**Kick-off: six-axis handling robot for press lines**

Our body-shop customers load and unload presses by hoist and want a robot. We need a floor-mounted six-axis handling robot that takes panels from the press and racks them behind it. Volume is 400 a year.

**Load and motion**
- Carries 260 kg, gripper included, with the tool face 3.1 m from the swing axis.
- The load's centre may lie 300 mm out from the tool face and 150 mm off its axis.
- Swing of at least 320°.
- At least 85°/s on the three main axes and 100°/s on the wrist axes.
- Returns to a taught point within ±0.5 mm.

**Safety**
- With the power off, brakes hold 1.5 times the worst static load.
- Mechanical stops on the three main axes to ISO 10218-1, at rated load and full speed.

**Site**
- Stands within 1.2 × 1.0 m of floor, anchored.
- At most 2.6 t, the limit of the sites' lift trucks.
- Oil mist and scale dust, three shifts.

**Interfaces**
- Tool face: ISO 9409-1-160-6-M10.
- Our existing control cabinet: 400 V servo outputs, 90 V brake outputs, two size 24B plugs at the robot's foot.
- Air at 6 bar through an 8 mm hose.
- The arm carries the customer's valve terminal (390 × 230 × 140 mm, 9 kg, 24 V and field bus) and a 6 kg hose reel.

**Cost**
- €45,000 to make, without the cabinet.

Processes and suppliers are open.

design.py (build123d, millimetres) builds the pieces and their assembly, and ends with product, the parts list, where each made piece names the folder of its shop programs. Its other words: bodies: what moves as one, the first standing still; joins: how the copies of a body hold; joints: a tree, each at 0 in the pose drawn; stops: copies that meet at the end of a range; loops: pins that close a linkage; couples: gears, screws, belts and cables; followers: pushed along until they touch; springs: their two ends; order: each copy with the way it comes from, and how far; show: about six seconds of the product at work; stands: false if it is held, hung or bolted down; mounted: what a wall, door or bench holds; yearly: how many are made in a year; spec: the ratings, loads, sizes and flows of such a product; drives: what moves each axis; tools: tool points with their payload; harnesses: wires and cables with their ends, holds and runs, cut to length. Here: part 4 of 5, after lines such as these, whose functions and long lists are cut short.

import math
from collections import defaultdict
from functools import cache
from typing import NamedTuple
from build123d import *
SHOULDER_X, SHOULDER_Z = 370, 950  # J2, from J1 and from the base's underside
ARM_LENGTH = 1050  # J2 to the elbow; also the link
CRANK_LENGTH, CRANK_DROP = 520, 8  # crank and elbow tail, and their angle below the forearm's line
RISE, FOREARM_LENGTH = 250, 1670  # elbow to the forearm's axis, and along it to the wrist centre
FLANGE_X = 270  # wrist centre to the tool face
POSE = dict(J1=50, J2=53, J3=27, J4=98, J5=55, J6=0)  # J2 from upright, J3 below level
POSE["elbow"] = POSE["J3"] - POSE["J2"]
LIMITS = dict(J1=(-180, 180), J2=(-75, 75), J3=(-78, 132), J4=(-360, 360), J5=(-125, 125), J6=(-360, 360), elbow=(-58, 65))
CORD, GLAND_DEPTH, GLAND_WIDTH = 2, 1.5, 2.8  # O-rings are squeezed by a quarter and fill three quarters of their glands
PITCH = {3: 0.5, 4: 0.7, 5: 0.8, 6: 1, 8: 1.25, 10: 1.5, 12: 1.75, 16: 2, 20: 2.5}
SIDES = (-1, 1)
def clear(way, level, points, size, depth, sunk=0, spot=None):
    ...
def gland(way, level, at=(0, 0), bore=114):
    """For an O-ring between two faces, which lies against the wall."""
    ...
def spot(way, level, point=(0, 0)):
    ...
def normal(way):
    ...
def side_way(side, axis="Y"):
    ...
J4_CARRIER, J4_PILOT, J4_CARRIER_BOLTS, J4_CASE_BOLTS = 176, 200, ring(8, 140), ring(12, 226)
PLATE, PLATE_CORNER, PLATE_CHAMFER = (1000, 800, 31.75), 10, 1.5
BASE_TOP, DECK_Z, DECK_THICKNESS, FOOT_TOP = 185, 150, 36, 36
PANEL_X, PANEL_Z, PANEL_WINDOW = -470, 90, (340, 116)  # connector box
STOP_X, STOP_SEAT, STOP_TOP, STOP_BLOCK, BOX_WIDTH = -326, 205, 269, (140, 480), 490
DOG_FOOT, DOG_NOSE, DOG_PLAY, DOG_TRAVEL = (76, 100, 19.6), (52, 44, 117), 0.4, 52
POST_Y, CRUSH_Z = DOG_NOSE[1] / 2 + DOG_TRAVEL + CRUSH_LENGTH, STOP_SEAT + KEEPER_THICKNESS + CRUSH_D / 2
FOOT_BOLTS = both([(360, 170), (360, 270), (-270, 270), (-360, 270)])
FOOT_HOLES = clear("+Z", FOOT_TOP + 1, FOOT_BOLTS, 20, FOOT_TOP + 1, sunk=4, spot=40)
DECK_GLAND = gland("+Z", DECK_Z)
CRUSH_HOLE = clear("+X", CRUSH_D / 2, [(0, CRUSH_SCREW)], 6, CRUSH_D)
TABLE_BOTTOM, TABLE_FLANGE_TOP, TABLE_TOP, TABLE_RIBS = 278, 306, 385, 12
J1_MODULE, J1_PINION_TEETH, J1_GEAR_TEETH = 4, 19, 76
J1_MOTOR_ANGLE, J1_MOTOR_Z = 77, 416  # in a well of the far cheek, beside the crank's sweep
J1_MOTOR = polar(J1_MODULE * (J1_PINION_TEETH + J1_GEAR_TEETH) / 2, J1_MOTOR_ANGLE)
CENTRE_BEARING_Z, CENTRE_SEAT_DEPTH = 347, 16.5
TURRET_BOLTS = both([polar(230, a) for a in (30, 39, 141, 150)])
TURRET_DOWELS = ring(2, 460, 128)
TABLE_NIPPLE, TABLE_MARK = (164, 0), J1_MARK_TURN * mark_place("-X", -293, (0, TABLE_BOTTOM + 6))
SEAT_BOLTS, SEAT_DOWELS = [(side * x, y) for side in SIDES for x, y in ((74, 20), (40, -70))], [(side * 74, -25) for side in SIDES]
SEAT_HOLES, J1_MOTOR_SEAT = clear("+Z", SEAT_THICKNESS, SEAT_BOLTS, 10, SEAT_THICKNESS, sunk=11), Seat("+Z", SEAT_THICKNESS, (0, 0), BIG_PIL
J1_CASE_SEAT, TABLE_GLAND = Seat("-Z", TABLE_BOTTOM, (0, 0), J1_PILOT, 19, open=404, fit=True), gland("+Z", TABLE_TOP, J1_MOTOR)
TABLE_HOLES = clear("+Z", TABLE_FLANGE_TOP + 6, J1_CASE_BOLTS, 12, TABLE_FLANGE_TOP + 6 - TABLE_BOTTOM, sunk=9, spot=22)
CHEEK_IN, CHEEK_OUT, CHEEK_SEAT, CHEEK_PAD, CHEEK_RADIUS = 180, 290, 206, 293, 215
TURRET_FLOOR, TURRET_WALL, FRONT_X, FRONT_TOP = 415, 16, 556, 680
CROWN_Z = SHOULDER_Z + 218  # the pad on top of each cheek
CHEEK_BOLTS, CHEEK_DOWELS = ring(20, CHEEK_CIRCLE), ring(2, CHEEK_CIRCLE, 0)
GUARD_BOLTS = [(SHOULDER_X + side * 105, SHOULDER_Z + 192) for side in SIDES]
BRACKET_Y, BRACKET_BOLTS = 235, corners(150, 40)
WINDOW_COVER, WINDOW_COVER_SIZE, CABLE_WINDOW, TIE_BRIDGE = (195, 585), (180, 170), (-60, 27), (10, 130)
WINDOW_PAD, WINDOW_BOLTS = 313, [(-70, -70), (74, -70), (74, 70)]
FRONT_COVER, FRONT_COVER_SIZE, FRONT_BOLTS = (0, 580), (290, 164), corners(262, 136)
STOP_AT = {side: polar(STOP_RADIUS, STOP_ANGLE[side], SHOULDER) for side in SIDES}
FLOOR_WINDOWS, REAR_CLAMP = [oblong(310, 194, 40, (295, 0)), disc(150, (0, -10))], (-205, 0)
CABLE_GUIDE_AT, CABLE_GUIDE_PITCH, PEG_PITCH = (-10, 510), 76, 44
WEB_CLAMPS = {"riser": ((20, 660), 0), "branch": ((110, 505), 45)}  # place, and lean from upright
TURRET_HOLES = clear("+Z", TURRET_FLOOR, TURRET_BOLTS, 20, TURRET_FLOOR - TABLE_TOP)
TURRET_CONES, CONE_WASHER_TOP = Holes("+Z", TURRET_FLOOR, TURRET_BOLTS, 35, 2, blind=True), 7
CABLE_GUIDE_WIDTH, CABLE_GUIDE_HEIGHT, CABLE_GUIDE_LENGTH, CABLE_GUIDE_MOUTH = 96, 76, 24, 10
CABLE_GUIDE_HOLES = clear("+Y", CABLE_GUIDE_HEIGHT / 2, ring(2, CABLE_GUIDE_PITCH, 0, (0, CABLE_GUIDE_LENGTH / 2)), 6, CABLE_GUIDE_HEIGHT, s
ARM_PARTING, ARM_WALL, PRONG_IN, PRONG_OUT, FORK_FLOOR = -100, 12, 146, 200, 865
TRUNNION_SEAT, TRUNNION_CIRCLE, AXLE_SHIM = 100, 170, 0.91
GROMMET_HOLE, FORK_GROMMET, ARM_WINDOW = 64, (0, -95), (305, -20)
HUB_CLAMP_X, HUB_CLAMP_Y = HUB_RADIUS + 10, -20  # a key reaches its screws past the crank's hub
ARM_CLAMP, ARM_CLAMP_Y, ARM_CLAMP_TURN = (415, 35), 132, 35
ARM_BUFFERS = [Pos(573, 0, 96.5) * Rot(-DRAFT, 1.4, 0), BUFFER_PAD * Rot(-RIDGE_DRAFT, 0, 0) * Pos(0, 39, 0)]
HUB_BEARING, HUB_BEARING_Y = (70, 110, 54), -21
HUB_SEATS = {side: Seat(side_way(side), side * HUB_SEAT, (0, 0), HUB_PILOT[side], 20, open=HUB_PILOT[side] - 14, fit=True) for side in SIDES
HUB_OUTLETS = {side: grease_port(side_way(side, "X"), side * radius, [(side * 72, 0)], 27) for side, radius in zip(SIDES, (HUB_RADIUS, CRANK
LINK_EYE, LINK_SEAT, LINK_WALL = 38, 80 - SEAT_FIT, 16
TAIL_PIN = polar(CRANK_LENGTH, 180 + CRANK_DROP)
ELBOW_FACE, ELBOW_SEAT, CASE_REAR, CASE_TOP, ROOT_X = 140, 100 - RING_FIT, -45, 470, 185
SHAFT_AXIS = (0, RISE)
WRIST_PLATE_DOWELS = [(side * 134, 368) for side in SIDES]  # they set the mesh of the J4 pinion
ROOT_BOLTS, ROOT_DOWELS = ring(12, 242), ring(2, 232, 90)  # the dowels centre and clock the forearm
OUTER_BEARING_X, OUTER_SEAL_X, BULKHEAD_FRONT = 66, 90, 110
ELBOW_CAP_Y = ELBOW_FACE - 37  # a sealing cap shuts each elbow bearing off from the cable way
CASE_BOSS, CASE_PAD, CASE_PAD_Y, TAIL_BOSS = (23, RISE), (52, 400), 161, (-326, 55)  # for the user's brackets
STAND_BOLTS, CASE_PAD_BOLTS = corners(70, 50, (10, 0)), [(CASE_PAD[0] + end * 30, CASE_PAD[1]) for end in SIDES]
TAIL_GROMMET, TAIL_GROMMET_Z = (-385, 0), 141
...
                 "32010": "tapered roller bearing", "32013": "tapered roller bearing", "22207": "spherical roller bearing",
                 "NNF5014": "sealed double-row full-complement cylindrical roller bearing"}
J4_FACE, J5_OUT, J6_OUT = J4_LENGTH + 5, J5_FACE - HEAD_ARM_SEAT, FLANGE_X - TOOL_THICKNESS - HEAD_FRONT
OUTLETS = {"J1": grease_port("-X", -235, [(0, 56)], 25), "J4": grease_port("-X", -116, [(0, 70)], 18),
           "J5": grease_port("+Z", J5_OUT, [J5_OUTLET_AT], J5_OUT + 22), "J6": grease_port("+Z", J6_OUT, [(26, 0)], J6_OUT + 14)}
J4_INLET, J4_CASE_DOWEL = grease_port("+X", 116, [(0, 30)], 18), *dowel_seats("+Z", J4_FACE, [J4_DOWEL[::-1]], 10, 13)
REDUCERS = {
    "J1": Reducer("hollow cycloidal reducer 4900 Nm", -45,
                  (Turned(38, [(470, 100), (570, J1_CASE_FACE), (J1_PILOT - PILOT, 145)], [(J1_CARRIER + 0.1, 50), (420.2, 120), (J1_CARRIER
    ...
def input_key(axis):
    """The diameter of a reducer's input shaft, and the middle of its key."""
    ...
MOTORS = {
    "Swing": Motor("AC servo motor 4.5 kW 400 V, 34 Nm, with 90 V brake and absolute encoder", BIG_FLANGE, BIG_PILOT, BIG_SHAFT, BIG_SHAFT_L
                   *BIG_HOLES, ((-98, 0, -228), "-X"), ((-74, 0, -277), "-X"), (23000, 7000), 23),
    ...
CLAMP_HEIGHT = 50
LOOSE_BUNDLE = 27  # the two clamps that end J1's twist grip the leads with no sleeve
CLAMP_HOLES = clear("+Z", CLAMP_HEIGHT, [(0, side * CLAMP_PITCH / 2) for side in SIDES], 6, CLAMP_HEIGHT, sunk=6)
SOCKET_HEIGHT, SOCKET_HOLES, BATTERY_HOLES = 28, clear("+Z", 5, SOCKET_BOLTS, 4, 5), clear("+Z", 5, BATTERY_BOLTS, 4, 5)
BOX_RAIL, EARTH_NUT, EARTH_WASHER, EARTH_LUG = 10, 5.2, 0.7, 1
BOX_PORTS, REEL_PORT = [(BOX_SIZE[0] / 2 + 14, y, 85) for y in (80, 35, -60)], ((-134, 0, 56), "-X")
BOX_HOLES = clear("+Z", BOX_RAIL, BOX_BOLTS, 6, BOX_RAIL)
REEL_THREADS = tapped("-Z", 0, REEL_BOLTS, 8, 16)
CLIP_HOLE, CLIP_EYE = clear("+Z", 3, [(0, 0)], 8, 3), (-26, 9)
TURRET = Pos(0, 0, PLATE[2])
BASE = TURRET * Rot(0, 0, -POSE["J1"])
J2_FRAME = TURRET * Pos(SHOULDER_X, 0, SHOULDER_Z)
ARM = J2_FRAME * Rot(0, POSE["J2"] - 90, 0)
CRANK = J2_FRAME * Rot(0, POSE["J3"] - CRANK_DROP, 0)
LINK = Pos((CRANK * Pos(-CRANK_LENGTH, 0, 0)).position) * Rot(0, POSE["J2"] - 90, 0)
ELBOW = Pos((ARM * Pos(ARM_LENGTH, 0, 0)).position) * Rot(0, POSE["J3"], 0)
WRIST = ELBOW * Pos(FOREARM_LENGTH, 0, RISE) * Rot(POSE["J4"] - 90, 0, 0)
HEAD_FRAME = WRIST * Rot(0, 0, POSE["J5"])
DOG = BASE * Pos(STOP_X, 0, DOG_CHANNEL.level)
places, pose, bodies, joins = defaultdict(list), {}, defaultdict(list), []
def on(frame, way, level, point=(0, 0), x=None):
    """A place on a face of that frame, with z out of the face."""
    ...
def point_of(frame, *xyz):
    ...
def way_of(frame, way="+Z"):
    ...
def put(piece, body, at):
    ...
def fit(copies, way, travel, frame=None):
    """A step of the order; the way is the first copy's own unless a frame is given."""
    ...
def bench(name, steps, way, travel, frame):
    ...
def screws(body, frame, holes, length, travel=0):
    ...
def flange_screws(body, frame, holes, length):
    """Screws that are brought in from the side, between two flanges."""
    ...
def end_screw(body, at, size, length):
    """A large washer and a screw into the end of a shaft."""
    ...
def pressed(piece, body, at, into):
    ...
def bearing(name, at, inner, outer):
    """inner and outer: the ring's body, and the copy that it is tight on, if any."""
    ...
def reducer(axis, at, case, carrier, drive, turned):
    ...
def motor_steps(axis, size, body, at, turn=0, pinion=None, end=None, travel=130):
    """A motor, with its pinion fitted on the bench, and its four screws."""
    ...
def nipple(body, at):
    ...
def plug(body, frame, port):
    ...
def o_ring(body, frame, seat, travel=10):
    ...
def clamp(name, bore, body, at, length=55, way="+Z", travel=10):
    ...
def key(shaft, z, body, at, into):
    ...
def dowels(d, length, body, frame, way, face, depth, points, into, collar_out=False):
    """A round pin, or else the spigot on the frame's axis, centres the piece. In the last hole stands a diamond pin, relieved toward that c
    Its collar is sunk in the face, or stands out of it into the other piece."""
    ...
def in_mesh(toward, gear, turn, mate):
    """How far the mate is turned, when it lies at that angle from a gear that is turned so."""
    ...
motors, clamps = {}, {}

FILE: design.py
def base_steps():
    deck, gear, stool = BASE * Pos(0, 0, DECK_Z), TURRET * Pos(0, 0, CENTRE_GEAR_Z), on(TURRET, "+Z", TABLE_TOP, J1_MOTOR)
    seat, keeper = FOOT_HOLES.level - FOOT_HOLES.sink[1], BASE * Pos(STOP_X, 0, STOP_SEAT)
    tubes = [on(BASE, side_way(-side), side * POST_Y, (STOP_X, CRUSH_Z), "+Z") for side in SIDES]
    guide = TURRET * Pos(spot("Y", CABLE_GUIDE_HEIGHT / 2 - CHEEK_IN, CABLE_GUIDE_AT)) * Pos(0, 0, -CABLE_GUIDE_LENGTH / 2)
    return [
        {"put": [put("Mounting plate", "base", BASE * Pos(0, 0, -PLATE[2]))]},
        fit(put("Base", "base", BASE), "+Z", 60), fit(put("Stop dog", "stop dog", DOG), "+Z", 100),
        fit(put("Stop keeper", "base", keeper), "+Z", 110), screws("base", keeper, KEEPER_HOLES, 35),
        *[step for at in tubes for step in (fit(put("Crush tube", "base", at), "+X", 60), screws("base", at, CRUSH_HOLE, 60))],
        fit([put("Washer M20", "base", on(BASE, "+Z", seat, p)) for p in FOOT_BOLTS], "+Z", 10),
        screws("base", BASE, clear("+Z", seat + WASHERS[20][2], FOOT_BOLTS, 20, 0), 60),
        *bench("cable tube", [{"put": [pressed("Cable tube", "base", deck, "Base-1")]},
                              *[fit(pressed("Cable bush", "base", on(deck, way, z), "Cable tube-1"), "+Z", 20) for way, z in (("-Z", CABLE_TUBE.start), ("+Z", CABLE_TUBE.inside[0][1]))]], "+Z", 80, deck),
        o_ring("base", BASE, DECK_GLAND, 250),
        fit(reducer("J1", TURRET * Pos(0, 0, DECK_Z), "turret", "base", ("centre gear", TURRET * Pos(0, 0, DECK_Z)), deck), "+Z", 250),
        screws("base", deck, REDUCERS["J1"].carrier[1][0], 140), plug("turret", TURRET * Pos(0, 0, DECK_Z), OUTLETS["J1"]),
        fit(put("Centre gear", "centre gear", gear), "+Z", 110), screws("centre gear", gear, CENTRE_GEAR_HOLES, 45),
        fit(bearing("6824", TURRET * Pos(0, 0, CENTRE_BEARING_Z), ("centre gear", "Centre gear-1"), ("turret", None)), "+Z", 50),
        *bench("table", [{"put": [put("Table", "turret", TURRET)]}, o_ring("turret", TURRET, J1_CASE_SEAT)], "+Z", 120, TURRET),
        screws("turret", TURRET, TABLE_HOLES, 45), o_ring("turret", TURRET, TABLE_GLAND),
        fit(pressed("Lip seal 100x120x12", "turret", TURRET * Pos(0, 0, TABLE_TOP - 12), "Table-1"), "+Z", 25),
        dowels(16, 40, "turret", TURRET, "+Z", TABLE_TOP, 24, TURRET_DOWELS, "Table-1"), dowels(10, 24, "turret", stool, "+Z", 0, 12, SEAT_DOWELS, "Table-1"),
        fit(put("Motor seat", "turret", stool), "+Z", 20), screws("turret", stool, SEAT_HOLES, 35), o_ring("turret", stool, J1_MOTOR_SEAT),
        nipple("turret", on(TURRET, "+Z", TABLE_TOP, TABLE_NIPPLE)),
        fit(put("Turret", "turret", TURRET), "+Z", 100), fit([put("Cone washer", "turret", on(TURRET, "+Z", TURRET_FLOOR, p)) for p in TURRET_BOLTS], "+Z", 20),
        screws("turret", TURRET * Pos(0, 0, CONE_WASHER_TOP), TURRET_HOLES, 70, 850),
        fit(put("Cable guide", "turret", guide), "+Y", 20), screws("turret", guide, CABLE_GUIDE_HOLES, 55, 120),
        *motor_steps("J1", "Swing", "turret", on(TURRET, "-Z", J1_MOTOR_Z, J1_MOTOR), -in_mesh(J1_MOTOR_ANGLE, CENTRE_GEAR, 0, J1_PINION), J1_PINION, (12, 40), 900),
    ]


def shoulder_steps():
    steps = []
    for side in SIDES:
        at = on(TURRET, side_way(-side), side * CHEEK_IN, STOP_AT[side])
        pin = pressed("Stop pin", "turret", at, "Turret-1")
        steps += [fit(pin, "-Z", 190), fit(pressed("Stop buffer", "turret", at * Pos(0, 0, 8), pin), "+Z", 70)]
    hubs, plates = [], []
    for side, axis, piece, body, frame in ((-1, "J2", "Lower arm", "lower arm", ARM), (1, "J3", "Crank", "crank", CRANK)):
        case, carrier = (on(f, side_way(-side), side * CARRIER_Y, x=x) for f, x in ((frame, "+X"), (J2_FRAME, "-Z")))
        mount = on(J2_FRAME, side_way(side), side * CARRIER_Y, x="-Z")
        group = [{"put": [put(piece, body, frame)]}, o_ring(body, frame, HUB_SEATS[side], 70), plug(body, frame, HUB_OUTLETS[side]), fit(reducer(axis, case, body, "turret", None, carrier), "-Z", 130),
                 screws(body, case, REDUCERS[axis].case[1][0], 50)]
        if axis == "J2":
            hubs += group + [fit(put("Arm buffer", body, ARM * at), "+Z", 20) for at in ARM_BUFFERS]
        else:
            group += [fit(bearing("NNF5014", on(frame, "+Y", HUB_BEARING_Y), ("lower arm", None), (body, "Crank-1")), "-Z", 70)]
            hubs += bench(body, group, "+Y", 80, frame)
        plates += [
            o_ring("turret", mount, gland("+Z", GLAND_DEPTH - CARRIER_RECESS), 130), dowels(12, 30, "turret", mount, "+Z", MOUNT_FLANGE, 15, CHEEK_DOWELS, "Turret-1", collar_out=True),
            fit(put("Shoulder plate", "turret", mount), "+Z", 130), screws("turret", mount, MOUNT_RIM_HOLES, 45), screws("turret", mount, MOUNT_HUB_HOLES, 60),
            nipple("turret", on(mount, "+Z", MOUNT_THICKNESS, MOUNT_PORT.points[0])),
            o_ring("turret", mount, gland("+Z", MOUNT_THICKNESS), 130), *motor_steps(axis, "Main", "turret", on(mount, "-Z", MOUNT_THICKNESS)),
        ]
    return steps + bench("arm and crank", hubs, "+Z", 620, TURRET) + plates


def elbow_steps():
    housing, link, axles, pins = [{"put": [put("Elbow housing", "forearm", ELBOW)]}], [{"put": [put("Link", "link", LINK)]}], [], []
    for side in SIDES:
        way = side_way(side)
        at = on(ARM, way, side * PRONG_OUT, (ARM_LENGTH, 0))
        axle = put("Stub axle", "lower arm", at)
        housing += [fit(pressed("End cap 90x10", "forearm", on(ELBOW, side_way(-side), side * ELBOW_CAP_Y), "Elbow housing-1"), "-Z", 55),
                    fit(bearing("32013", on(ELBOW, way, side * (ELBOW_FACE - 35)), ("lower arm", None), ("forearm", "Elbow housing-1")), "+Z", 45),
                    fit(pressed("Lip seal 80x100x10", "forearm", on(ELBOW, side_way(-side), side * (ELBOW_FACE - 1)), "Elbow housing-1"), "-Z", 20)]
        axles += [fit(axle, "+Z", 100), *[fit(put("Axle shim", "lower arm", at * Pos(0, 0, -AXLE_SHIM) * Rot(0, 0, turn)), "+Y", 110) for turn in (0, 180)],
                  screws("lower arm", at, STUB_HOLES, 30), nipple("lower arm", on(at, "+X", STUB_INLET.level, STUB_INLET.points[0]))]
    for body, frame, centre, x in (("crank", CRANK, (-CRANK_LENGTH, 0), 0), ("forearm", ELBOW, TAIL_PIN, ARM_LENGTH)):
        at = on(frame, "+Y", 0, centre)
        pin = put("Link pin", body, at)
        for side in SIDES:
            link += [fit(bearing("32010", on(LINK, side_way(side), side * (PIN_SHOULDER - 20), (x, 0)), (body, None), ("link", "Link-1")), "+Z", 35),
                     fit(pressed("Lip seal 60x80x7", "link", on(LINK, side_way(side), side * (LINK_EYE - 8), (x, 0)), "Link-1"), "+Z", 15)]
        pins += [fit(pin, "-Z", 150), screws(body, at, PIN_HOLES, 20), fit(put("Shim 40x50x2", body, at * Pos(0, 0, LINK_PIN.outside[-1][1])), "+Z", 20),
                 fit(put("Pin sleeve", body, at), "+Z", 55), screws(body, at, clear("+Z", 76, [(0, 0)], 16, 10), 35)]
    return [*bench("elbow", housing, "+X", 300, ARM), *axles, *bench("link", link, "-X", 260, CRANK), *pins]


def balancer_steps(side, label):
    can, piston, way = f"{label} can", f"{label} rod", side_way(side)
    top, bottom = (ELBOW * Pos(0, side * BALANCER_Y, 0)).position, (J2_FRAME * Pos(0, side * BALANCER_Y, BALANCER_RISE)).position
    tube = balancers[label] = Plane(top, normal(way), bottom - top).location
    stem, foot = tube * Pos(0, 0, ROD_Z), on(TURRET, "+Z", CROWN_Z, (SHOULDER_X, side * BRACKET_Y))
    bracket, anchor = put("Balancer bracket", "turret", foot), on(foot, way, 0, (0, BRACKET_AXIS))
    pin = pressed("Anchor pin", "turret", anchor, bracket)
    upper, lower = Plane(top, bottom - top, normal(way)).location, Plane(bottom, top - bottom, normal(way)).location
    shell, cap, upper_eye, lower_eye = put("Can", can, tube), put("Bottom cap", can, tube), put("Balancer eye", can, upper), put("Balancer eye", piston, lower)
    plate = put("Piston", piston, stem)
    joins.append([cap, shell, "weld"])  # MAG fillet all round
    group = [
        {"put": [shell]}, fit(cap, "+Z", 30), fit(pressed("Rod bush", can, tube, cap), "-Z", 620), fit(put("Spring guide", can, on(tube, "-Z", SPRING_SEAT)), "+Z", 600),
        fit([put(name, can, stem * Pos(0, 0, PISTON_FACE + step)) for name, step in (("Outer spring", 0), ("Inner spring", SPRING_STEP))], "-Z", 600),
        *bench(f"{label} piston", [{"put": [plate]}, fit(pressed("Guide ring", piston, stem, plate), "+Z", 30), fit(put("Piston rod", piston, stem), "+Z", 30),
                                   screws(piston, stem, clear("-Z", -PISTON_WEB, [(0, 0)], 16, 0), 35)], "-Z", 760, tube),
        *bench(f"{label} top cap", [{"put": [put("Top cap", can, tube)]}, fit(upper_eye, "-X", 10), screws(can, tube, clear("+Z", 108, [(0, 0)], 16, 0), 55)], "-Z", 40, tube),
        *[fit(put("Countersunk screw", can, tube * at), "+Z", 25) for at in can_screw_places(CAN_D / 2 - (COUNTERSINK - 17.92) / 2)],
        fit(pressed("Rod wiper", can, on(tube, "-Z", CAP_NOSE - 1), cap), "-Z", 470),
        fit(put("Stud", piston, stem * Pos(0, 0, ROD_LENGTH + 19)), "+Z", 30), fit(lower_eye, "-X", 30),
        fit(bearing("22207", upper * Pos(0, 0, -EYE_BEARING / 2), ("lower arm", None), (can, upper_eye)), "+Z", 35),
        fit(bearing("22207", lower * Pos(0, 0, -EYE_BEARING / 2), ("turret", None), (piston, lower_eye)), "+Z", 35),
        *[fit(pressed("Lip seal 45x62x7", body, on(at, "-Z", -EYE_BEARING / 2 - 0.5), eye), "+Z", 10) for body, at, eye in ((can, upper, upper_eye), (piston, lower, lower_eye))],
    ]
    steps = [*bench(f"{label} anchor", [{"put": [bracket]}, fit(pin, "+Z", 75), *end_screw("turret", on(anchor, "-Z", -BRACKET_HALF), 12, 25)], "+Z", 60, foot),
             screws("turret", foot, BRACKET_HOLES, 40), *bench(f"{label} balancer", group, "+Z", 60, upper)]
    for eye, body, fixed in ((upper, can, "lower arm"), (lower, piston, "turret")):
        steps += [*end_screw(fixed, eye * Pos(0, 0, EYE_BEARING / 2), 12, 25), fit(put("Eye cover", body, eye), "+Z", 25), screws(body, eye, EYE_COVER_HOLES, 25),
                  nipple(body, on(eye, "+Z", EYE_COVER_HOLES.level, EYE_COVER_CUTS[1].points[0]))]
    return steps


balancers = {}
SHAFTS = on(ELBOW, "+X", 0, SHAFT_AXIS, "+Z")
WRIST_SHAFTS = SHAFTS * Rot(0, 0, POSE["J4"] - 90)
FOREARM_FRAME = ELBOW * Pos(ROOT_X, 0, RISE)
EXTENSION_FRAME = FOREARM_FRAME * Pos(FOREARM, 0, 0)


def forearm_steps():
    return [
        dowels(10, 24, "forearm", FOREARM_FRAME, "+X", 0, 13, ROOT_DOWELS, "Elbow housing-1", collar_out=True),
        fit(put("Forearm", "forearm", FOREARM_FRAME), "+X", 30), screws("forearm", FOREARM_FRAME, clear("+X", FLANGE_THICKNESS, ROOT_BOLTS, 12, 0), 40),
        fit(put("Mid ring", "forearm", on(EXTENSION_FRAME, "+X", 0)), "+Z", 20), dowels(10, 24, "forearm", EXTENSION_FRAME, "+X", 0, 13, [MID_DOWEL], "Forearm-1"),
        fit(put("Extension", "forearm", EXTENSION_FRAME), "+X", 30), *flange_screws("forearm", EXTENSION_FRAME, clear("+X", FLANGE_THICKNESS, MID_BOLTS, 12, 0), 45),
    ]

def tube_steps(name, tube, at):
    body = f"{name.lower()} shaft"
    shaft = put(f"{name} shaft", body, at)
    sleeves = [put(f"{name} sleeve", body, on(at, way, shoulder)) for way, shoulder in (("+Z", tube.rear), ("-Z", tube.front))]
    joins.extend([sleeve, shaft, "weld"] for sleeve in sleeves)  # TIG fillet all round; then straightened to 0.2
    return bench(body, [{"put": [shaft]}, *[fit(sleeve, "-Z", 30) for sleeve in sleeves]], "-Z", tube.front - MOTOR_X, at)


def wrist_drive_steps():
    """With the wrist on, the tubes go in from behind, one at a time, and the gears follow."""
    outer, middle = put("J4 gear", "outer shaft", SHAFTS), put("J5 gear", "middle shaft", WRIST_SHAFTS)
    spindle = put("J6 spindle", "inner shaft", WRIST_SHAFTS)
    steps = [
        *tube_steps("Outer", OUTER, SHAFTS), fit(pressed("Lip seal 65x80x8", "forearm", SHAFTS * Pos(0, 0, OUTER_SEAL_X), "Elbow housing-1"), "-Z", 150),
        *bench("J4 gear", [{"put": [outer]}, fit(bearing("3914", SHAFTS * Pos(0, 0, OUTER_BEARING_X), ("outer shaft", outer), ("forearm", "Elbow housing-1")), "+Z", 80)], "-Z", 200, SHAFTS),
        *tube_steps("Middle", MIDDLE, WRIST_SHAFTS), *tube_steps("Inner", INNER, WRIST_SHAFTS), fit(pressed("Lip seal 45x62x7", "outer shaft", SHAFTS * Pos(0, 0, MIDDLE_SEAL_X), outer), "-Z", 100),
        *bench("J5 gear", [{"put": [middle]}, fit(bearing("3010", SHAFTS * Pos(0, 0, MIDDLE_BEARING_X), ("middle shaft", middle), ("outer shaft", outer)), "+Z", 80),
                           fit(pressed("Lip seal 25x33x6", "middle shaft", SHAFTS * Pos(0, 0, INNER_SEAL_X), middle), "-Z", 30)], "-Z", 140, SHAFTS),
        *bench("J6 gear", [{"put": [spindle]}, fit(bearing("6904", SHAFTS * Pos(0, 0, J5_GEAR.blank.start), ("inner shaft", spindle), ("middle shaft", middle)), "-Z", 60),
                           fit(key(INNER_SHAFT, *J6_SPINDLE.keys, "inner shaft", WRIST_SHAFTS, spindle), "+X", 10),
                           fit(pressed("J6 gear", "inner shaft", WRIST_SHAFTS, spindle), "-Z", 60)], "-Z", 200, SHAFTS),
    ]
    steps += [fit(bearing("6004", SHAFTS * Pos(0, 0, CASE_REAR - 12), ("inner shaft", spindle), ("forearm", None)), "-Z", 20),
              dowels(10, 24, "forearm", ELBOW, "-X", CASE_REAR, 13, WRIST_PLATE_DOWELS, "Elbow housing-1"),
              fit(put("Wrist plate", "forearm", ELBOW), "-X", 20), screws("forearm", ELBOW, WRIST_PLATE_HOLES, 35),  # on a film of flange sealant, which is not drawn
              nipple("forearm", on(ELBOW, "-X", MOTOR_X, WRIST_PLATE_PORTS.points[0])), plug("forearm", ELBOW, WRIST_PLATE_PORTS),
              *[o_ring("forearm", ELBOW, seat) for seat in WRIST_MOTOR_SEATS.values()]]
    for axis, pinion, gear, toward, turn, length in (("J4", J4_PINION, J4_GEAR, 0, 0, 60), ("J5", J5_PINION, J5_GEAR, 90, POSE["J4"] - 90, 25), ("J6", J6_PINION, J6_GEAR, -90, POSE["J4"] - 90, 20)):
        steps += motor_steps(axis, "Wrist", "forearm", on(ELBOW, "+X", MOTOR_X, WRIST_MOTORS[axis], "+Z"), in_mesh(toward, gear, turn, pinion), pinion, (8, length))
    return steps


def wrist_steps():
    carrier, case = SHAFTS * Pos(0, 0, J4_X), WRIST_SHAFTS * Pos(0, 0, J4_X)
    apex, wheel = on(WRIST, "+X", 0, x="+Z"), WRIST * Rot(0, 0, 180 / J5_MITRE_WHEEL.teeth)
    back, drum, stem, thrust = on(apex, "-Z", 0), on(WRIST, "-Z", J5_FACE), on(wheel, "-Z", J5_FACE), apex * Pos(0, 0, -MITRE_SEAT - 12)
    pinion, shaft = put("J5 mitre pinion", "middle shaft", apex), put("Inner front shaft", "inner shaft", back)
    neck_bearing = bearing("3010", apex * Pos(0, 0, NECK_BEARING_X - 23), ("middle shaft", pinion), ("wrist", None))
    joins.append([neck_bearing[1], "Wrist body-1", "glue"])  # it slides in with the pinion, on retaining compound; the mitres' thrust keeps it on its shoulder
    body = [{"put": [put("Wrist body", "wrist", WRIST)]},
            fit(pressed("Lip seal 45x62x7", "wrist", on(apex, "-Z", NECK_SEAL_X + 7), "Wrist body-1"), "-Z", 180),
            {"group": "mitre pinion", "steps": [{"put": [pinion]}, fit(put("Shim 50x62x0.5", "middle shaft", apex * Pos(0, 0, NECK_BEARING_X)), "-Z", 80), fit(neck_bearing, "-Z", 100),
                                                fit(pressed("Lip seal 25x33x6", "middle shaft", back * Pos(0, 0, TAIL_SEAL), pinion), "-Z", 70)]},
            {"put": ["@mitre pinion"], "path": [list(Vector(way_of(WRIST, "+X")) * 76), list(Vector(way_of(WRIST, "-Z")) * 170)]},
            *bench("inner front shaft", [{"put": [shaft]}, fit(bearing("6904", back * Pos(0, 0, TAIL_BEARING), ("inner shaft", shaft), ("middle shaft", pinion)), "-Z", 70),
                                         fit(put("Spindle spacer", "inner shaft", back), "-Z", 60),
                                         fit([*bearing("7004", thrust, ("inner shaft", shaft), ("middle shaft", pinion)), put("Ball cage", "inner shaft with J5", thrust)], "+Z", 40),
                                         *mitre_steps("inner shaft", apex, key(INNER_SHAFT, MITRE_KEY, "inner shaft", back, shaft))], "+Z", 290, apex),
            o_ring("wrist", WRIST, J4_CASE_SEAT), o_ring("wrist", WRIST, J5_CASE_SEAT), nipple("wrist", on(WRIST, "+X", BODY_FRONT, BODY_INLET.points[0]))]
    drive = [{"put": reducer("J5", drum, "wrist", "head", ("J5 input", stem), on(HEAD_FRAME, "-Z", J5_FACE))}, plug("head", on(HEAD_FRAME, "-Z", J5_FACE), OUTLETS["J5"]),
             fit(put("Shim 25x35x0.5", "J5 input", wheel * Pos(0, 0, -WHEEL_SEAT)), "+Z", 40), fit(key(*input_key("J5"), "J5 input", stem, "J5 reducer input-1"), "+X", 10),
             fit(put("J5 mitre wheel", "J5 input", wheel), "+Z", 40), *end_screw("J5 input", wheel * Pos(0, 0, -mitre_front(J5_MITRE_WHEEL)), 8, 20)]
    seals = [put("J4 reducer seal", "forearm", on(carrier, way, z)) for way, z in (("-Z", 9), ("+Z", 119))]
    return [
        fit(reducer("J4", case, "wrist", "forearm", ("outer shaft", carrier), carrier) + seals, "+Z", 50), screws("forearm", carrier, REDUCERS["J4"].carrier[1][0], 120),
        nipple("wrist", on(case, "+X", J4_INLET.level, J4_INLET.points[0])), plug("wrist", case, OUTLETS["J4"]), dowels(10, 24, "wrist", case, "+Z", J4_FACE, 13, J4_CASE_DOWEL.points, "J4 reducer case-1"),
        *bench("wrist body", body, "+X", 30, WRIST), *flange_screws("wrist", WRIST, clear("+X", WRIST_FLANGE_X + FLANGE_THICKNESS, J4_CASE_BOLTS, 10, 0), 40),
        *bench("J5 reducer", drive, "-Z", 80, WRIST), screws("wrist", drum, REDUCERS["J5"].case[1][0], 35),
        fit(pressed("End cap 85x10", "wrist", on(WRIST, "+X", BODY_FRONT - 12), "Wrist body-1"), "+Z", 20),
        fit(bearing("6914", WRIST * Pos(0, 0, PIVOT_BEARING_Z), ("head", None), ("wrist", "Wrist body-1")), "+Z", 35),
        fit(pressed("Lip seal 70x100x8", "wrist", WRIST * Pos(0, 0, BODY_TOP - 8), "Wrist body-1"), "+Z", 20),
    ]


def mitre_steps(body, apex, its_key):
    return [fit(put("Shim 20x28x0.5", body, apex * Pos(0, 0, -MITRE_SEAT)), "+Z", 30), fit(its_key, "+X", 10),
            fit(put("Small mitre", body, apex), "+Z", 30), *end_screw(body, apex * Pos(0, 0, -mitre_front(SMALL_MITRE)), 8, 20)]


TOOL = on(HEAD_FRAME, "+X", FLANGE_X) * Rot(0, 0, POSE["J6"])


def head_steps():
    first = 180 / SMALL_MITRE.teeth - POSE["J5"]
    second = in_mesh(0, CROSS_GEAR, first, CROSS_GEAR)
    front, cover, flange = on(HEAD_FRAME, "+X", HEAD_FRONT), HEAD_FRAME * Pos(0, 0, HEAD_TOP + GASKET_FITTED), TOOL * Pos(0, 0, -TOOL_THICKNESS)
    apex = on(HEAD_FRAME, "-X", QUILL_X, x="+Z") * Rot(0, 0, second + 180 / SMALL_MITRE.teeth)
    stem = on(apex, "-Z", QUILL_X - HEAD_FRONT)
    steps = [fit(put("Head arm", "head", HEAD_FRAME), "-Z", 90), screws("head", HEAD_FRAME, HEAD_ARM_HUB_HOLES, 35),
             dowels(12, 30, "head", HEAD_FRAME, "+Z", HEAD_FOOT, 15, HEAD_ARM_DOWELS, "Head arm-1"),
             fit(put("Head", "head", HEAD_FRAME), "+Z", 190), screws("head", HEAD_FRAME, HEAD_ARM_HOLES, 100),
             o_ring("head", HEAD_FRAME, J6_CASE_SEAT), o_ring("head", HEAD_FRAME, QUILL_SEAT, 60),
             *bench("J6 reducer", [{"put": reducer("J6", front, "head", "flange", ("J6 input", stem), front * Rot(0, 0, POSE["J6"]))}, plug("flange", pose["J6 reducer carrier-1"], OUTLETS["J6"]),
                                   *mitre_steps("J6 input", apex, key(*input_key("J6"), "J6 input", stem, "J6 reducer input-1"))], "+Z", 70, front),
             screws("head", front, REDUCERS["J6"].case[1][0], 30)]
    for body, centre, turn in (("first cross shaft", QUILLS[0], first), ("second cross shaft", QUILLS[1], second)):
        seat = HEAD_FRAME * Pos(*centre)
        at = seat * Rot(0, 0, turn)
        quill, shaft = put("Quill", "head", seat), put("Cross shaft", body, at)
        group = [{"put": [quill]}, fit(bearing("6004", at * Pos(0, 0, MITRE_SEAT), (body, shaft), ("head", quill)), "-Z", 20), fit(put("Quill spacer", body, at), "+Z", 70),
                 fit(bearing("6004", at * Pos(0, 0, QUILL_TOP - 12), (body, shaft), ("head", quill)), "+Z", 20), fit(shaft, "+Z", 100),
                 fit(key(INNER_SHAFT, CROSS.keys[1], body, at, shaft), "+X", 10), *mitre_steps(body, on(at, "-Z", 0), key(INNER_SHAFT, MITRE_KEY, body, at, shaft))]
        steps += [*bench(body, group, "+Z", 160, seat), screws("head", seat, QUILL_HOLES, 16)]
    for body, shaft in (("first cross shaft", "Cross shaft-1"), ("second cross shaft", "Cross shaft-2")):
        steps += [fit(put("Cross gear", body, pose[shaft]), "+Z", 50), *end_screw(body, pose[shaft] * Pos(0, 0, CROSS_TOP), 8, 20)]
    return steps + [fit(put("Head gasket", "head", cover * Pos(0, 0, -GASKET_FITTED)), "+Z", 10),
                    fit(put("Head cover", "head", cover), "+Z", 10), screws("head", cover, HEAD_COVER_HOLES, 16), nipple("head", on(cover, "+Z", HEAVY, HEAD_COVER_NIPPLE.points[0])),
                    fit(put("Tool flange", "flange", flange), "+Z", 15), screws("flange", flange, TOOL_HOLES, 25)]


PANEL = on(BASE, "-X", PANEL_X, (0, PANEL_Z), "-Y")
PANEL_FACE = PANEL * Pos(0, 0, THICK)


def panel_steps():
    board = on(PANEL_FACE, "-Z", -BOARD_STANDOFF, BOARD_AT)
    panel = [{"put": [put("Connector panel", "base", PANEL)]},
             fit([pressed("Standoff", "base", on(board, "+Z", -BOARD_STANDOFF, p), "Connector panel-1") for p in BOARD_HOLES], "-Z", 15),
             fit(put("Battery board", "base", board), "+Z", 10), screws("base", board, clear("+Z", BOARD_SIZE[2], BOARD_HOLES, 3, 0), 6),
             fit(put("Air union", "base", PANEL_FACE * Pos(*AIR_INLET)), "+Z", 20), fit(put("Union nut", "base", on(PANEL, "-Z", 0, AIR_INLET)), "+Z", 15),
             fit(pressed("Earth stud", "base", on(PANEL_FACE, "-Z", 0, EARTH_STUD), "Connector panel-1"), "-Z", 25),
             *[fit(put(piece, "base", on(PANEL, "-Z", -level - lift, EARTH_STUD)), "+Z", 20)
               for level in (0, EARTH_WASHER + EARTH_NUT + EARTH_LUG) for piece, lift in (("Lock washer", 0), ("Earth nut", EARTH_WASHER))]]
    for piece, at, holes in (("Power socket", SOCKETS[0], SOCKET_HOLES), ("Signal socket", SOCKETS[1], SOCKET_HOLES), ("Battery box", BATTERY_AT, BATTERY_HOLES)):
        panel += [fit(put(piece, "base", PANEL_FACE * Pos(*at)), "+Z", 15), screws("base", PANEL_FACE * Pos(*at), holes, 10)]
    stay = on(PANEL, "-X", STAY_AT[0], (STAY_AT[1], -STAY_RADIUS - THICK), "-Z")
    panel += [fit(put("Cable stay", "base", stay), "+X", 20), screws("base", PANEL, STAY_HOLES, 12), *clamp("base", LOOSE_BUNDLE, "base", stay * Pos(STAY_CLAMP, 0, THICK), 50)]
    return [*bench("connector panel", panel, "+Z", 220, PANEL), screws("base", PANEL, PANEL_HOLES, 12)]


def harness_steps():
    """The harness is drawn in without its plug shells; then its split clamps and grommets are closed round it."""
    clamps["fork"] = pressed("Grommet 15", "lower arm", on(ARM, "+X", FORK_FLOOR, FORK_GROMMET), "Lower arm-1")
    clamps["tail"] = pressed("Grommet 15", "forearm", on(ELBOW, "+Z", TAIL_GROMMET_Z, TAIL_GROMMET), "Elbow housing-1")
    return [*[step for (name, (at, lean)), bore in zip(WEB_CLAMPS.items(), (LOOSE_BUNDLE, 28)) for step in clamp(name, bore, "turret", on(TURRET, "+Y", -CHEEK_IN, at, "+Z") * Rot(0, 0, lean))],
            *clamp("rear", 17, "turret", on(TURRET, "+Z", TURRET_FLOOR, REAR_CLAMP, "+Y"), travel=300),
            *clamp("hub", 19, "lower arm", on(ARM, "+Y", HUB_CLAMP_Y, (HUB_CLAMP_X, 0)), way="+Y", travel=300), fit(clamps["fork"], "+Z", 30), fit(clamps["tail"], "+Z", 30),
            *clamp("arm", 38, "lower arm", on(ARM, "+Y", ARM_CLAMP_Y, ARM_CLAMP, "+Z") * Rot(0, 0, ARM_CLAMP_TURN)), *clamp("shelf", 38, "forearm", on(SHELF, "-Z", 0, SHELF_CLAMP), 50)]


def cover_steps():
    front = on(TURRET, "+X", FRONT_X, FRONT_COVER)
    steps = [*bench("front cover", [{"put": [put("Front cover", "turret", front)]}, *clamp("front", 19, "turret", on(front, "-Z", 0, (0, 20), "+Y"), 50)], "+Z", 80, front),
             screws("turret", front, FRONT_HOLES, 16)]
    for side in SIDES:
        way = side_way(side)
        cover = on(TURRET, way, side * WINDOW_PAD, WINDOW_COVER, side_way(-side, "X"))
        guard = on(TURRET, "+Z", GUARD_Z, (SHOULDER_X, side * (CHEEK_PAD + THICK + GUARD_RADIUS)), side_way(side, "X"))
        steps += [fit(put("Window cover", "turret", cover), "+Z", 10), screws("turret", cover, WINDOW_HOLES, 12),
                  fit(put("Motor guard", "turret", guard), "+Y", 40), screws("turret", TURRET, clear(way, side * (CHEEK_PAD + THICK), GUARD_BOLTS, 12, 0), 20)]
    return steps


SHELF = ELBOW * Pos(0, 0, CASE_TOP + SHELF_POST)
VALVE_BOX = on(SHELF, "+Z", HEAVY, BOX_AT)
DRESS_POST, HOSE_GUIDE_FRAME = (on(EXTENSION_FRAME, "-Y", -FOOT_SETBACK, (x, PAD_Z + FOOT_BEND)) for x in (POST_PAD, GUIDE_PAD))
REEL = on(DRESS_POST, "+Z", STOUT, REEL_AT)
HOSE_CLIP = on(ELBOW, "-Y", -CASE_PAD_Y, CASE_PAD_BOLTS[0]) * Rot(0, 0, 20)


def dress_steps():
    """The customer's gripper is left off, so the reel's hose is parked in a clamp"""
    coil = REEL * Rot(0, 0, HOSE_ANGLE - 90)
    hose = on(coil, "+Y", 0, (HOSE_DROP, CLAMP_HEIGHT / 2))
    steps = [fit([put("Shelf post", "forearm", on(ELBOW, "+Z", CASE_TOP, p)) for p in STAND_BOLTS], "+Z", 10),
             fit(put("Shelf", "forearm", SHELF), "+Z", 70), screws("forearm", SHELF, SHELF_HOLES, 120), fit(put("Valve box", "forearm", VALVE_BOX), "+Z", 20), screws("forearm", VALVE_BOX, BOX_HOLES, 16)]
    for piece, frame, x in (("Dress post", DRESS_POST, POST_PAD), ("Hose guide", HOSE_GUIDE_FRAME, GUIDE_PAD)):
        steps += [fit(put(piece, "forearm", frame), "+Y", 20), screws("forearm", EXTENSION_FRAME * Pos(x, 0, 0), clear("+Z", PAD_Z + STOUT, PAD_BOLTS, 10, 0), 20)]
    guide = on(HOSE_GUIDE_FRAME, "+Z", STOUT, GUIDE_AT) * Rot(0, 0, HOSE_ANGLE)
    unit = [put("Reel", "forearm", REEL), put("Reel coil", "forearm", coil), put("Reel hose", "forearm", hose), put("Hose ball", "forearm", hose * Pos(0, 0, HOSE_BALL))]
    return steps + [*bench("reel", [{"put": unit}, fit(put(f"Cable clamp {HOSE_D}", "forearm", guide), "+X", 70)], "+Z", 70, REEL),
                    screws("forearm", DRESS_POST, REEL_HOLES, 20), screws("forearm", guide, CLAMP_HOLES, 50),
                    fit(put("Hose clip", "forearm", HOSE_CLIP), "+Z", 10), screws("forearm", HOSE_CLIP, CLIP_HOLE, 12)]


order = [*base_steps(), *shoulder_steps(), *elbow_steps(), *balancer_steps(-1, "near"), *balancer_steps(1, "far"), *forearm_steps(), *wrist_steps(), *head_steps(),
         *wrist_drive_steps(), *dress_steps(), *panel_steps(), *harness_steps(), *cover_steps()]

# ================================================================ list of pieces
YELLOW, IRON, GEAR_STEEL = "#f2cb12 paint", "ductile iron", "case-hardening steel 16MnCr5"
MILD, S355, C45, ALLOY = "mild steel S235", "structural steel S355", "steel C45", "alloy steel 42CrMo4"
MADE = [
    (IRON, YELLOW, ["Table", "Turret", "Shoulder plate", "Lower arm", "Crank", "Link", "Elbow housing", "Wrist plate", "Forearm", "Extension", "Balancer bracket", "Wrist body", "Head", "Head arm"]),
    (IRON, "#77767c paint", ["Base"]),
    (GEAR_STEEL, "steel", ["Centre gear", "J1 pinion", "J4 pinion", "J5 pinion", "J6 pinion", "J4 gear", "J5 gear", "J6 gear", "Cross gear", "Small mitre", "J5 mitre pinion", "J5 mitre wheel",
                           "J6 spindle", "Inner front shaft"]),
    (S355, "steel", ["Outer shaft", "Middle shaft", "Inner shaft", "Outer sleeve", "Middle sleeve", "Inner sleeve"]),
    (C45, "steel", ["Cross shaft", "Quill", "Quill spacer", "Spindle spacer", "Piston"]),
    (C45, YELLOW, ["Balancer eye", "Top cap"]),
    (C45, "blackened steel", ["Tool flange", "Pin sleeve", "Stop dog", "Cone washer"]),
    (ALLOY, "black paint", ["Stub axle"]),
    (ALLOY, YELLOW, ["Link pin", "Anchor pin", "Stop pin"]),
    (MILD, "blackened steel", ["Cable tube", "Crush tube", "Mid ring", "Axle shim"]),
    (S355, "blackened steel", ["Stop keeper"]),
    (MILD, YELLOW, ["Can", "Bottom cap", "Shelf post", "Motor seat"]),
    (S355, YELLOW, ["Motor guard", "Window cover", "Shelf", "Dress post", "Hose guide"]),
    (MILD, "#a3946a paint", ["Mounting plate"]),
    (MILD, "#2e2a2c paint", ["Front cover", "Connector panel", "Cable stay"]),
    ("aluminium 6061-T6", YELLOW, ["Eye cover", "Head cover"]),
    ("hardened shaft steel", "chrome", ["Piston rod"]),
    ("phosphor bronze", "bronze", ["Rod bush", "Guide ring"]),
    ("acetal (POM)", "white plastic", ["Spring guide", "Cable guide"]),
    ("rubber NBR", "black rubber", ["Head gasket"]),
    ("spring steel", "blackened steel", ["Outer spring", "Inner spring"]),
    ("FR4", "green plastic", ["Battery board"]),
]


def threads(*features):
    return [{"male": False, "d": f.d, "pitch": PITCH[f.d], "from": list(spot(f.way, f.level, p)), "to": list(spot(f.way, f.level, p) - normal(f.way) * f.depth)}
            for f in features if f.kind == "tap" for p in f.points]


def bought(name, material, finish, grams, *holes):
    return {"bought": name, "material": material, "finish": finish, "grams": grams, "threads": threads(*holes)}


def ring_grams(size, density):
    bore, outer, width = map(float, size.split("x"))
    return round(density * math.pi * (outer ** 2 - bore ** 2) * width / 4000, 1)


def male(d, pitch, length):
    return {"threads": [{"male": True, "d": d, "pitch": pitch, "from": [0, 0, 0], "to": [0, 0, -length]}]}


HOSE_REEL = "spring hose reel with hose and stop ball"
pieces = {name: {"folder": name.lower().replace(" ", "_"), "material": material, "finish": finish} for material, finish, names in MADE for name in names}
pieces |= {
    "Countersunk screw": {"bought": "ISO10642 M8x20", "finish": YELLOW}, "Stud": {"bought": "ROD M16x40"}, "Washer M20": {"bought": "ISO7089 M20"},
    "Standoff": {"bought": f"STANDOFF M3x{BOARD_STANDOFF}"},
    "Washer M8": bought("large washer ISO 7094 8", "steel", "zinc steel", 13), "Washer M12": bought("large washer ISO 7094 12", "steel", "zinc steel", 43),
    "Rod wiper": bought("metal-cased rod wiper seal 35x45x7 NBR", "rubber NBR", "black rubber", 15),
    "Cable bush": bought("push-in conduit end bush with rounded mouth, 86 mm", "PA6", "black plastic", 35),
    "Hose clip": bought("rubber-lined hose clip DIN 3016, 12 mm", "steel", "blackened steel", 15),
    "Grease nipple": bought("grease nipple DIN 71412 A M6", "steel", "zinc steel", 3) | male(6, 1, 5),
    "Grease plug": bought("taper screw plug with hexagon socket, M6", "steel", "zinc steel", 1) | male(6, 1, 6),
    "Arm buffer": bought("polyurethane buffer 50x50 with M10 stud", "TPU", "black rubber", 160) | male(10, PITCH[10], 15),
    "Earth stud": {"bought": "STUD M6x20"}, "Earth nut": {"bought": "ISO4032 M6"}, "Lock washer": bought("toothed lock washer DIN 6798 A 6.4", "steel", "zinc steel", 0.4),
    "Stop buffer": bought("polyurethane buffer sleeve 55x76x60, 92 Shore A", "TPU", "black rubber", 150),
    "Power socket": bought("heavy-duty modular bulkhead socket, size 24B, 12 pins 40 A, 24 pins 16 A and earth, 400 V", "aluminium", "grey paint", 380),
    "Signal socket": bought("heavy-duty bulkhead socket, size 24B, 64 pins 10 A 250 V", "aluminium", "grey paint", 340),
    "Battery box": bought("battery box with four alkaline D cells, 6 V", "ABS", "black plastic", 720),
    "Air union": bought("push-in bulkhead union M16 x 1 for 8 mm hose", "brass", "nickel", 35) | male(16, 1, 14),
    "Union nut": {**bought("bulkhead lock nut, 16 mm fine thread", "brass", "nickel", 8), "threads": [{"male": False, "d": 16, "pitch": 1, "from": [0, 0, 0], "to": [0, 0, 5]}]},
    "Valve box": bought("valve and I/O terminal in its enclosure, 24 V 2 A", "steel", "#bdbcc0 paint", 9000),
    "Reel": bought(HOSE_REEL, "aluminium", "#b4b0b8 paint", 5000, REEL_THREADS), "Reel coil": bought(HOSE_REEL, "PA6", "black plastic", 500),
    "Reel hose": bought(HOSE_REEL, "PA6", "#d9822b plastic", 450), "Hose ball": bought(HOSE_REEL, "PA6", "#a3231e plastic", 300),
}
for name in places:
    size = name.split()[-1]
    if name.startswith("Screw"):
        pieces[name] = {"bought": "ISO4762 " + size, "finish": "blackened steel"}
    elif name.startswith("O-ring"):
        pieces[name] = {"bought": "ORING " + size, "material": "rubber NBR"}
    elif name.startswith("Dowel"):
        pieces[name] = {"bought": "ISO2338 " + size}
    elif name.startswith("Diamond pin"):
        pieces[name] = bought(f"diamond locating pin {size} with collar, hardened and ground", "steel", "steel", round(0.8 * ring_grams("0x" + size, 7.85)))
    elif name.startswith("End cap"):
        pieces[name] = bought(f"sealing end cap {size} NBR", "rubber NBR", "black rubber", 45)
    elif name.startswith("Shim"):
        pieces[name] = bought("shim ring DIN 988 " + size, "steel", "steel", ring_grams(size, 7.85))
    elif name.startswith("Key"):
        pieces[name] = bought("parallel key DIN 6885 " + size, "steel", "steel", 6)
    elif name.startswith("Lip seal"):
        pieces[name] = bought(f"radial shaft seal DIN 3760 {size} NBR", "rubber NBR", "black rubber", ring_grams(size, 1.9))
    elif name.startswith("Cable clamp"):
        pieces[name] = bought(f"split block cable clamp {size} mm", "PP", "black plastic", 60)
    elif name.startswith("Grommet"):
        pieces[name] = bought(f"split cable grommet {size} mm", "rubber NBR", "black rubber", 70)
for name, (bore, outer, width, grams) in BEARINGS.items():
    title = f"{BEARING_KINDS.get(name, 'sealed ball bearing')} {name}" + f" {bore}x{outer}x{width}" * (name != "6004")
    pieces |= {f"Bearing {name} {member}": bought(title, "steel", "steel", grams * share) for member, share in (("inner", 0.4), ("outer", 0.6))}
pieces["Ball cage"] = {**pieces["Bearing 7004 inner"], "grams": 15}
pieces["Motor cage"] = bought(MOTORS["Wrist"].name, "steel", "steel", 40)
for axis, unit in REDUCERS.items():
    for member in ("case", "carrier", "input"):
        _, holes, grams = getattr(unit, member)
        pieces[f"{axis} reducer {member}"] = bought(f"{unit.name}, ratio {abs(unit.ratio)}", "steel", YELLOW if member == "case" else "steel", grams, *holes)
pieces["J4 reducer seal"] = bought(pieces["J4 reducer case"]["bought"], "rubber NBR", "black rubber", 30)
for size, unit in MOTORS.items():
    pieces[f"{size} motor"] = bought(unit.name, "steel", "black paint", unit.grams[0])
    pieces[f"{size} motor rotor"] = bought(unit.name, "steel", "steel", unit.grams[1], unit.thread)


# ================================================================ joints and drives
def hinge(name, fixed, moves, frame, way="+Z", **more):
    if name in LIMITS:
        more["range"] = [limit - POSE[name] for limit in LIMITS[name]]
    return {"name": name, "type": "hinge", "on": fixed, "moves": moves, "at": point_of(frame, 0, 0, 0), "axis": way_of(frame, way), **more}


def couple(follows, drive, ratio, *between, **more):
    return {"follows": follows, "drive": drive, "ratio": ratio, "between": list(between), **more}

joints = [
    hinge("J1", "base", "turret", TURRET * Pos(0, 0, TABLE_BOTTOM)), hinge("J2", "turret", "lower arm", J2_FRAME, "+Y"), hinge("J3", "turret", "crank", J2_FRAME, "+Y"),
    hinge("elbow", "lower arm", "forearm", ELBOW, "+Y"), hinge("link", "crank", "link", LINK, "+Y"),
    hinge("J4", "forearm", "wrist", pose["J4 reducer case-1"]), hinge("J5", "wrist", "head", WRIST), hinge("J6", "head", "flange", TOOL),
    hinge("centre gear", "turret", "centre gear", pose["Centre gear-1"]), hinge("stop dog", "base", "stop dog", DOG, "+Y", type="slide", range=[-DOG_TRAVEL, DOG_TRAVEL]),
    hinge("outer shaft", "forearm", "outer shaft", SHAFTS), hinge("middle shaft", "wrist", "middle shaft", WRIST, "+X"),
    hinge("J5 input", "wrist", "J5 input", WRIST), hinge("J6 input", "head", "J6 input", TOOL),
    hinge("first cross shaft", "head", "first cross shaft", pose["Cross shaft-1"]), hinge("second cross shaft", "head", "second cross shaft", pose["Cross shaft-2"]),
    *[hinge(f"{axis} rotor", body, f"{axis} rotor", pose[motors[axis][0]], way)
      for axis, body, way in (("J1", "turret", "-Z"), ("J2", "turret", "+Z"), ("J3", "turret", "-Z"), ("J4", "forearm", "+Z"))],
]
# J4 also turns the J5 and J6 trains, and J5 the J6 train; the controller adds those shares. Such a shaft turns by the sum of several hinges.
SHARES = {"inner shaft": ["J5"], "J5 rotor": ["J4"], "J6 rotor": ["J4", "J5"]}
for shaft, body, frame in (("inner shaft", "wrist", SHAFTS), *((f"{axis} rotor", "forearm", pose[motors[axis][0]]) for axis in ("J5", "J6"))):
    chain = [body, *(f"{shaft} with {axis}" for axis in SHARES[shaft]), shaft]
    joints += [hinge(moves, fixed, moves, frame) for fixed, moves in zip(chain, chain[1:])]
loops = [{"between": ["link", "forearm"], "at": point_of(LINK, ARM_LENGTH, 0, 0), "axis": [0, 1, 0]}]
stops = [{"joint": "stop dog", "at": side * DOG_TRAVEL, "between": ["Stop dog-1", f"Crush tube-{count}"]} for count, side in enumerate(SIDES, 1)]
followers = [{"joint": "stop dog", "between": ["Stop dog-1", "Table-1"], "pushed": True}]
springs = []
for count, (label, tube) in enumerate(balancers.items(), 1):
    joints += [hinge(f"{label} can", "lower arm", f"{label} can", tube, "+X"),
               {**hinge(f"{label} rod", f"{label} can", f"{label} rod", tube * Pos(0, 0, CAN_END)), "type": "slide", "range": [-135, 103]}]
    loops.append({"between": [f"{label} rod", "turret"], "at": point_of(tube, 0, 0, BALANCER_SPAN), "axis": [0, 1, 0]})
    springs += [{"copy": f"{name} spring-{count}", "from": [f"{label} can", point_of(tube, 0, 0, SPRING_SEAT - step)], "to": [f"{label} rod", point_of(tube, 0, 0, ROD_Z + PISTON_FACE + step)]}
                for name, step in (("Outer", 0), ("Inner", SPRING_STEP))]
couples = [
    couple("centre gear", "J1", REDUCERS["J1"].ratio, "J1 reducer input-1", "J1 reducer carrier-1", unit=True),
    *[couple(follower, axis, REDUCERS[axis].ratio, f"{axis} reducer input-1", f"{axis} reducer {'case' if axis < 'J5' else 'carrier'}-1", unit=True)
      for axis, follower in (("J2", "J2 rotor"), ("J3", "J3 rotor"), ("J4", "outer shaft"), ("J5", "J5 input"), ("J6", "J6 input"))],
    couple("J1 rotor", "centre gear", -J1_GEAR_TEETH / J1_PINION_TEETH, "J1 pinion-1", "Centre gear-1"),
    couple("J4 rotor", "outer shaft", -J4_GEAR.teeth / J4_PINION.teeth, "J4 pinion-1", "J4 gear-1"),
    couple("middle shaft", "J5 input", -1, "J5 mitre pinion-1", "J5 mitre wheel-1"),
    couple("J5 rotor", "middle shaft", -J5_GEAR.teeth / J5_PINION.teeth, "J5 pinion-1", "J5 gear-1"),
    couple("second cross shaft", "J6 input", -1, "Small mitre-4", "Small mitre-2"),
    couple("first cross shaft", "second cross shaft", -1, "Cross gear-1", "Cross gear-2"),
    couple("inner shaft", "first cross shaft", 1, "Small mitre-1", "Small mitre-3"),
    couple("J6 rotor", "inner shaft", -J6_GEAR.teeth / J6_PINION.teeth, "J6 pinion-1", "J6 gear-1"),
]
couples += [{**mesh, "follows": f"{mesh['follows']} with {axis}", "drive": f"{mesh['drive']} with {axis}" if axis in SHARES.get(mesh["drive"], ()) else axis}
            for mesh in couples for axis in SHARES.get(mesh["follows"], ())]
# With the payload, J2 bears 9330 N m at full lean, of which the balancers take 4740, and never more than 4600 net: the link takes the forearm's moment to J3.
# J3 bears 7900 at most, and 8650 with the load's centre 300 mm out from the flange.
# The controller caps J1 at 90 degrees a second, whatever the load, for the sake of its hard stop.
RATINGS = dict(J1=(4900, 12000, 90), J2=(7000, 17000, 105), J3=(9000, 20000, 95), J4=(1666, 4000, 120), J5=(1666, 4000, 120), J6=(715, 1900, 200))  # N m rated and peak, degrees a second
drives = [{"joint": axis, "by": motors[axis], "rated": rated, "peak": peak, "speed": speed, "brake": True} for axis, (rated, peak, speed) in RATINGS.items()]
drives[4]["with"], drives[5]["with"] = "J4", "J5"  # the J6 motor turns with J4 as well

# ================================================================ wiring
# The cabinet is left out: its cables end at the base's two sockets, and its stop chain opens the amplifiers' contactors and drops the brakes.
#   400 V, three phases, from the six-axis amplifier: power socket to each motor's plug; in A, at stall and at peak: J1 17 and 42, J2 and J3 26 and 60, J4 to J6 7 and 18;
#     without end: 14 for J1 in its cycle, 18 for J2, 20 for J3 holding the payload at full reach, 7 in the wrist
#   Earth: power socket to each motor's frame, and to a stud on the panel, which lies on a bare face of the base
#   90 V DC from the brake outputs: power socket to the same plugs, 0.5 A each
#   5 V and a serial pair from the axis card: signal socket to each encoder's M12 plug, 0.3 A each
#   6 V from four D cells: battery box, battery board, signal socket, a second pair in each serial cable, 0.2 mA each
#   Each cable's screen has a pin of the signal socket, and is earthed in the cabinet
#   24 V and the field bus from the I/O unit: signal socket to the valve box, 1.5 A
#   Air at 6 bar: union in the panel, valve box, hose reel
def held(name):
    copy = clamps[name]
    middle, along = (-7.5, "+Z") if copy.startswith("Grommet") else (CLAMP_HEIGHT / 2, "+X")
    return {"by": copy, "at": point_of(pose[copy], 0, 0, middle), "along": way_of(pose[copy], along), "after": copy}


def end(copy, kind, at, way, **more):
    return {"on": copy, "by": kind, "at": point_of(pose[copy], *at), "out": way_of(pose[copy], way), **more}


def led(frame, *points):
    return [point_of(frame, *p) for p in points]


def sleeved(*via):
    return {"via": list(via), "cover": "sleeve" if via[-1].endswith("power") else "braid"}


LEADS = dict(J1=(4, 14), J2=(6, 18), J3=(10, 20), J4=(1.5, 7), J5=(1.5, 7), J6=(1.5, 7))  # mm2 a phase, and amps without end
ends = {name: end(copy, f"heavy-duty {pins}", (0, 0, -8), "-Z", drawn=copy, amps=amps, keyed="coding pins")
        for name, copy, pins, amps in (("power", "Power socket-1", 37, 40), ("signal", "Signal socket-1", 64, 10))}
ends["earth"] = end("Earth stud-1", "ring M6", (0, 0, THICK + EARTH_WASHER + EARTH_NUT), "+X", row=way_of(pose["Earth stud-1"]))
ends |= {"backup": {"board": "Battery board-1", "ref": "J2"}, "air": end("Air union-1", "fitting", (0, 0, -14), "-Z"),
         "valves": end("Valve box-1", "M12 5", BOX_PORTS[0], "+X", fitted_in_place=True), "valve air": end("Valve box-1", "fitting", BOX_PORTS[1], "+X")}
PAIRS, CORE = "screened twisted-pair PTFE torsion robot cable 600 V", "PTFE torsion flex 600 V"
wires = [["PE", "power.37", "earth.1", "10 mm2 flex 600 V green-yellow"],
         ["+24V", "signal.49", "valves.1", f"0.5 mm2 {CORE} brown", 1.5], ["IO GND", "signal.51", "valves.3", f"0.5 mm2 {CORE} blue", 1.5]]
cables = [{"kind": "black PU hose 8x5", "d": 8, "from": "air", "to": "valve air"},
          {"kind": "2x0.14 " + PAIRS, "d": 3.7, "from": "signal", "to": "valves",
           "cores": [["BUS A", "50", "2", "white", 0.05], ["BUS B", "52", "4", "black", 0.05], ["IO SCREEN", "53", "5", "grey", 0]]}]
for k, (axis, (copy, _)) in enumerate(motors.items()):
    motor = MOTORS[copy.split()[0]]
    size, amps = LEADS[axis]
    ends |= {f"{axis} power": end(copy, f"M{motor.plug} 6", *motor.power, keyed="axis label", fitted_in_place=True),
             f"{axis} encoder": end(copy, "M12 8", *motor.encoder, keyed="axis label", fitted_in_place=True)}
    leads = [("U", size, "black", amps), ("V", size, "brown", amps), ("PE", size, "green-yellow", 0), ("BRAKE+", 0.5, "white", 0.5), ("BRAKE-", 0.5, "violet", 0.5), ("W", size, "grey", amps)]
    wires += [[f"{axis} {net}", f"power.{6 * k + pin}", f"{axis} power.{pin}", f"{mm2} mm2 {CORE} {colour}", load] for pin, (net, mm2, colour, load) in enumerate(leads, 1)]
    leads = [(f"{axis} +5V", "brown", 0.3), (f"{axis} 0V", "blue", 0.3), (f"{axis} SUPPLY SCREEN", "grey", 0), (f"{axis} SD+", "white", 0.05), (f"{axis} SD-", "black", 0.05),
             (f"VB{k + 1}", "red", 0.01), ("GND", "violet", 0.01), (f"{axis} SCREEN", "grey", 0)]
    cores = [[net, str(8 * k + pin), str(pin), colour, load] for pin, (net, colour, load) in enumerate(leads, 1)]
    wires += [[net, f"backup.{2 * k + count}", f"signal.{pin}", f"0.25 mm2 flex 600 V {colour}", load] for count, (net, pin, _, colour, load) in enumerate(cores[5:7], 1)]
    cables += [{"kind": f"{build} {PAIRS}", "d": 4.1, "from": "signal", "to": f"{axis} encoder", "cores": its} for build, its in (("2x0.25", cores[:3]), ("4x0.14", cores[3:]))]
holds = {name: held(name) for name in clamps}
holds |= {f"{axis} window": {"tie": copy, "at": point_of(pose[copy], *TIE_BRIDGE, THIN + 7), "along": [1, 0, 0], "after": copy} for axis, copy in (("J2", "Window cover-1"), ("J3", "Window cover-2"))}
runs = [
    *[{"via": [name, length, "base"], "cover": "ties"} for name, length in (("power", 210), ("signal", 205), ("air", 190))],
    ["power", 225, *led(PANEL, (-60, 40, -70), (10, 25, -50)), "earth"], sleeved("backup", 385, *led(PANEL, (60, -45, -110), (0, -58, -120), (-70, -50, -100)), "signal"),
    # J1's twist: between these two clamps the leads lie loose and greased, with no sleeve or tie, and are clamped straight with J1 at its mark.
    # They hang clear of the mounting plate, and rise through the tube and the guide
    ["base", 940, *led(BASE, (-170, 10, 48), (-65, 0, 38), (0, 0, 110)), *led(TURRET, (0, 0, 340), (-3, -25, 405), (-8, -115, 480), (-6, -140, 525)), "riser"],
    sleeved("riser", 420, *led(TURRET, (40, -155, 725), (90, -155, 745), (140, -155, 725), (160, -155, 620)), "branch"),
    sleeved("branch", 545, *led(TURRET, (30, -175, 445), (-80, -240, 450), (-185, -160, 460)), "rear"),
    sleeved("rear", 370, *led(TURRET, (-205, 120, 480), (-190, 175, 600)), "J1 power"),
    sleeved("rear", 465, *led(TURRET, (-220, 105, 490), (-215, 150, 630), (-150, 180, 695)), "J1 encoder"),
    sleeved("branch", 590, *led(TURRET, (30, -175, 445), (20, -230, 450), (30, -240, 500), (75, -235, 580), (85, -320, 615), (80, -345, 680), (130, -326, 715)), "J2 window"),
    sleeved("rear", 1175, *led(TURRET, (-185, 150, 455), (-125, 240, 450), (-45, 279, 450), (40, 281, 450), (130, 281, 450),
                                 (250, 240, 500), (310, 245, 590), (300, 320, 615), (215, 360, 620), (115, 340, 660), (135, 324, 712)), "J3 window"),
    *[sleeved(f"{axis} window", length, *led(TURRET, (330, side * y, z)), f"{axis} {name}")
      for axis, side in (("J2", -1), ("J3", 1)) for name, length, y, z in (("power", 310, 430, 655), ("encoder", 415, 500, 710))],
    sleeved("branch", 870, *led(TURRET, (30, -175, 445), (25, -225, 435), (90, -255, 435), (310, -235, 465), (400, -185, 475), (480, -90, 485), (515, -10, 540)), "front"),
    sleeved("front", 830, *led(TURRET, (480, 0, 720), (320, 3, 860), (275, 3, 960), (350, 3, 1045), (460, 5, 1050)), "hub"),  # round the hubs' bearing
    sleeved("hub", 654, *led(ARM, (330, -5, -12), (650, -5, -80)), "fork"),
    sleeved("fork", 755, *led(ELBOW, (35, 0, -30), (-20, 0, 45), (-150, 0, 45), (-320, 0, 30)), "tail"),
    *[sleeved("tail", length + round(0.7 * (z - RISE), -1), *led(ELBOW, (-420, y / 3, 195), (-back, 0.8 * y, z + rise - 45)), f"{axis} {name}")
      for axis, (y, z) in WRIST_MOTORS.items() for name, length, back, rise in (("power", 335, 490, 30), ("encoder", 290, 455, 0))],
    sleeved("hub", 270, *led(ARM, (300, 40, -15), (330, 120, -40), (370, 152, -25)), "arm"),
    {"via": ["arm", 1640, *led(ELBOW, (-470, 157, -290), (-600, 150, -100), (-710, 145, 100), (-770, 140, 260), (-573, 125, 365), (-252, 110, 490)), "shelf"], "cover": "conduit 29"},
    *[["shelf", 490, *led(SHELF, (120, 100, -30), (x, 85, 25)), name] for name, x in (("valves", 240), ("valve air", 205))],
]
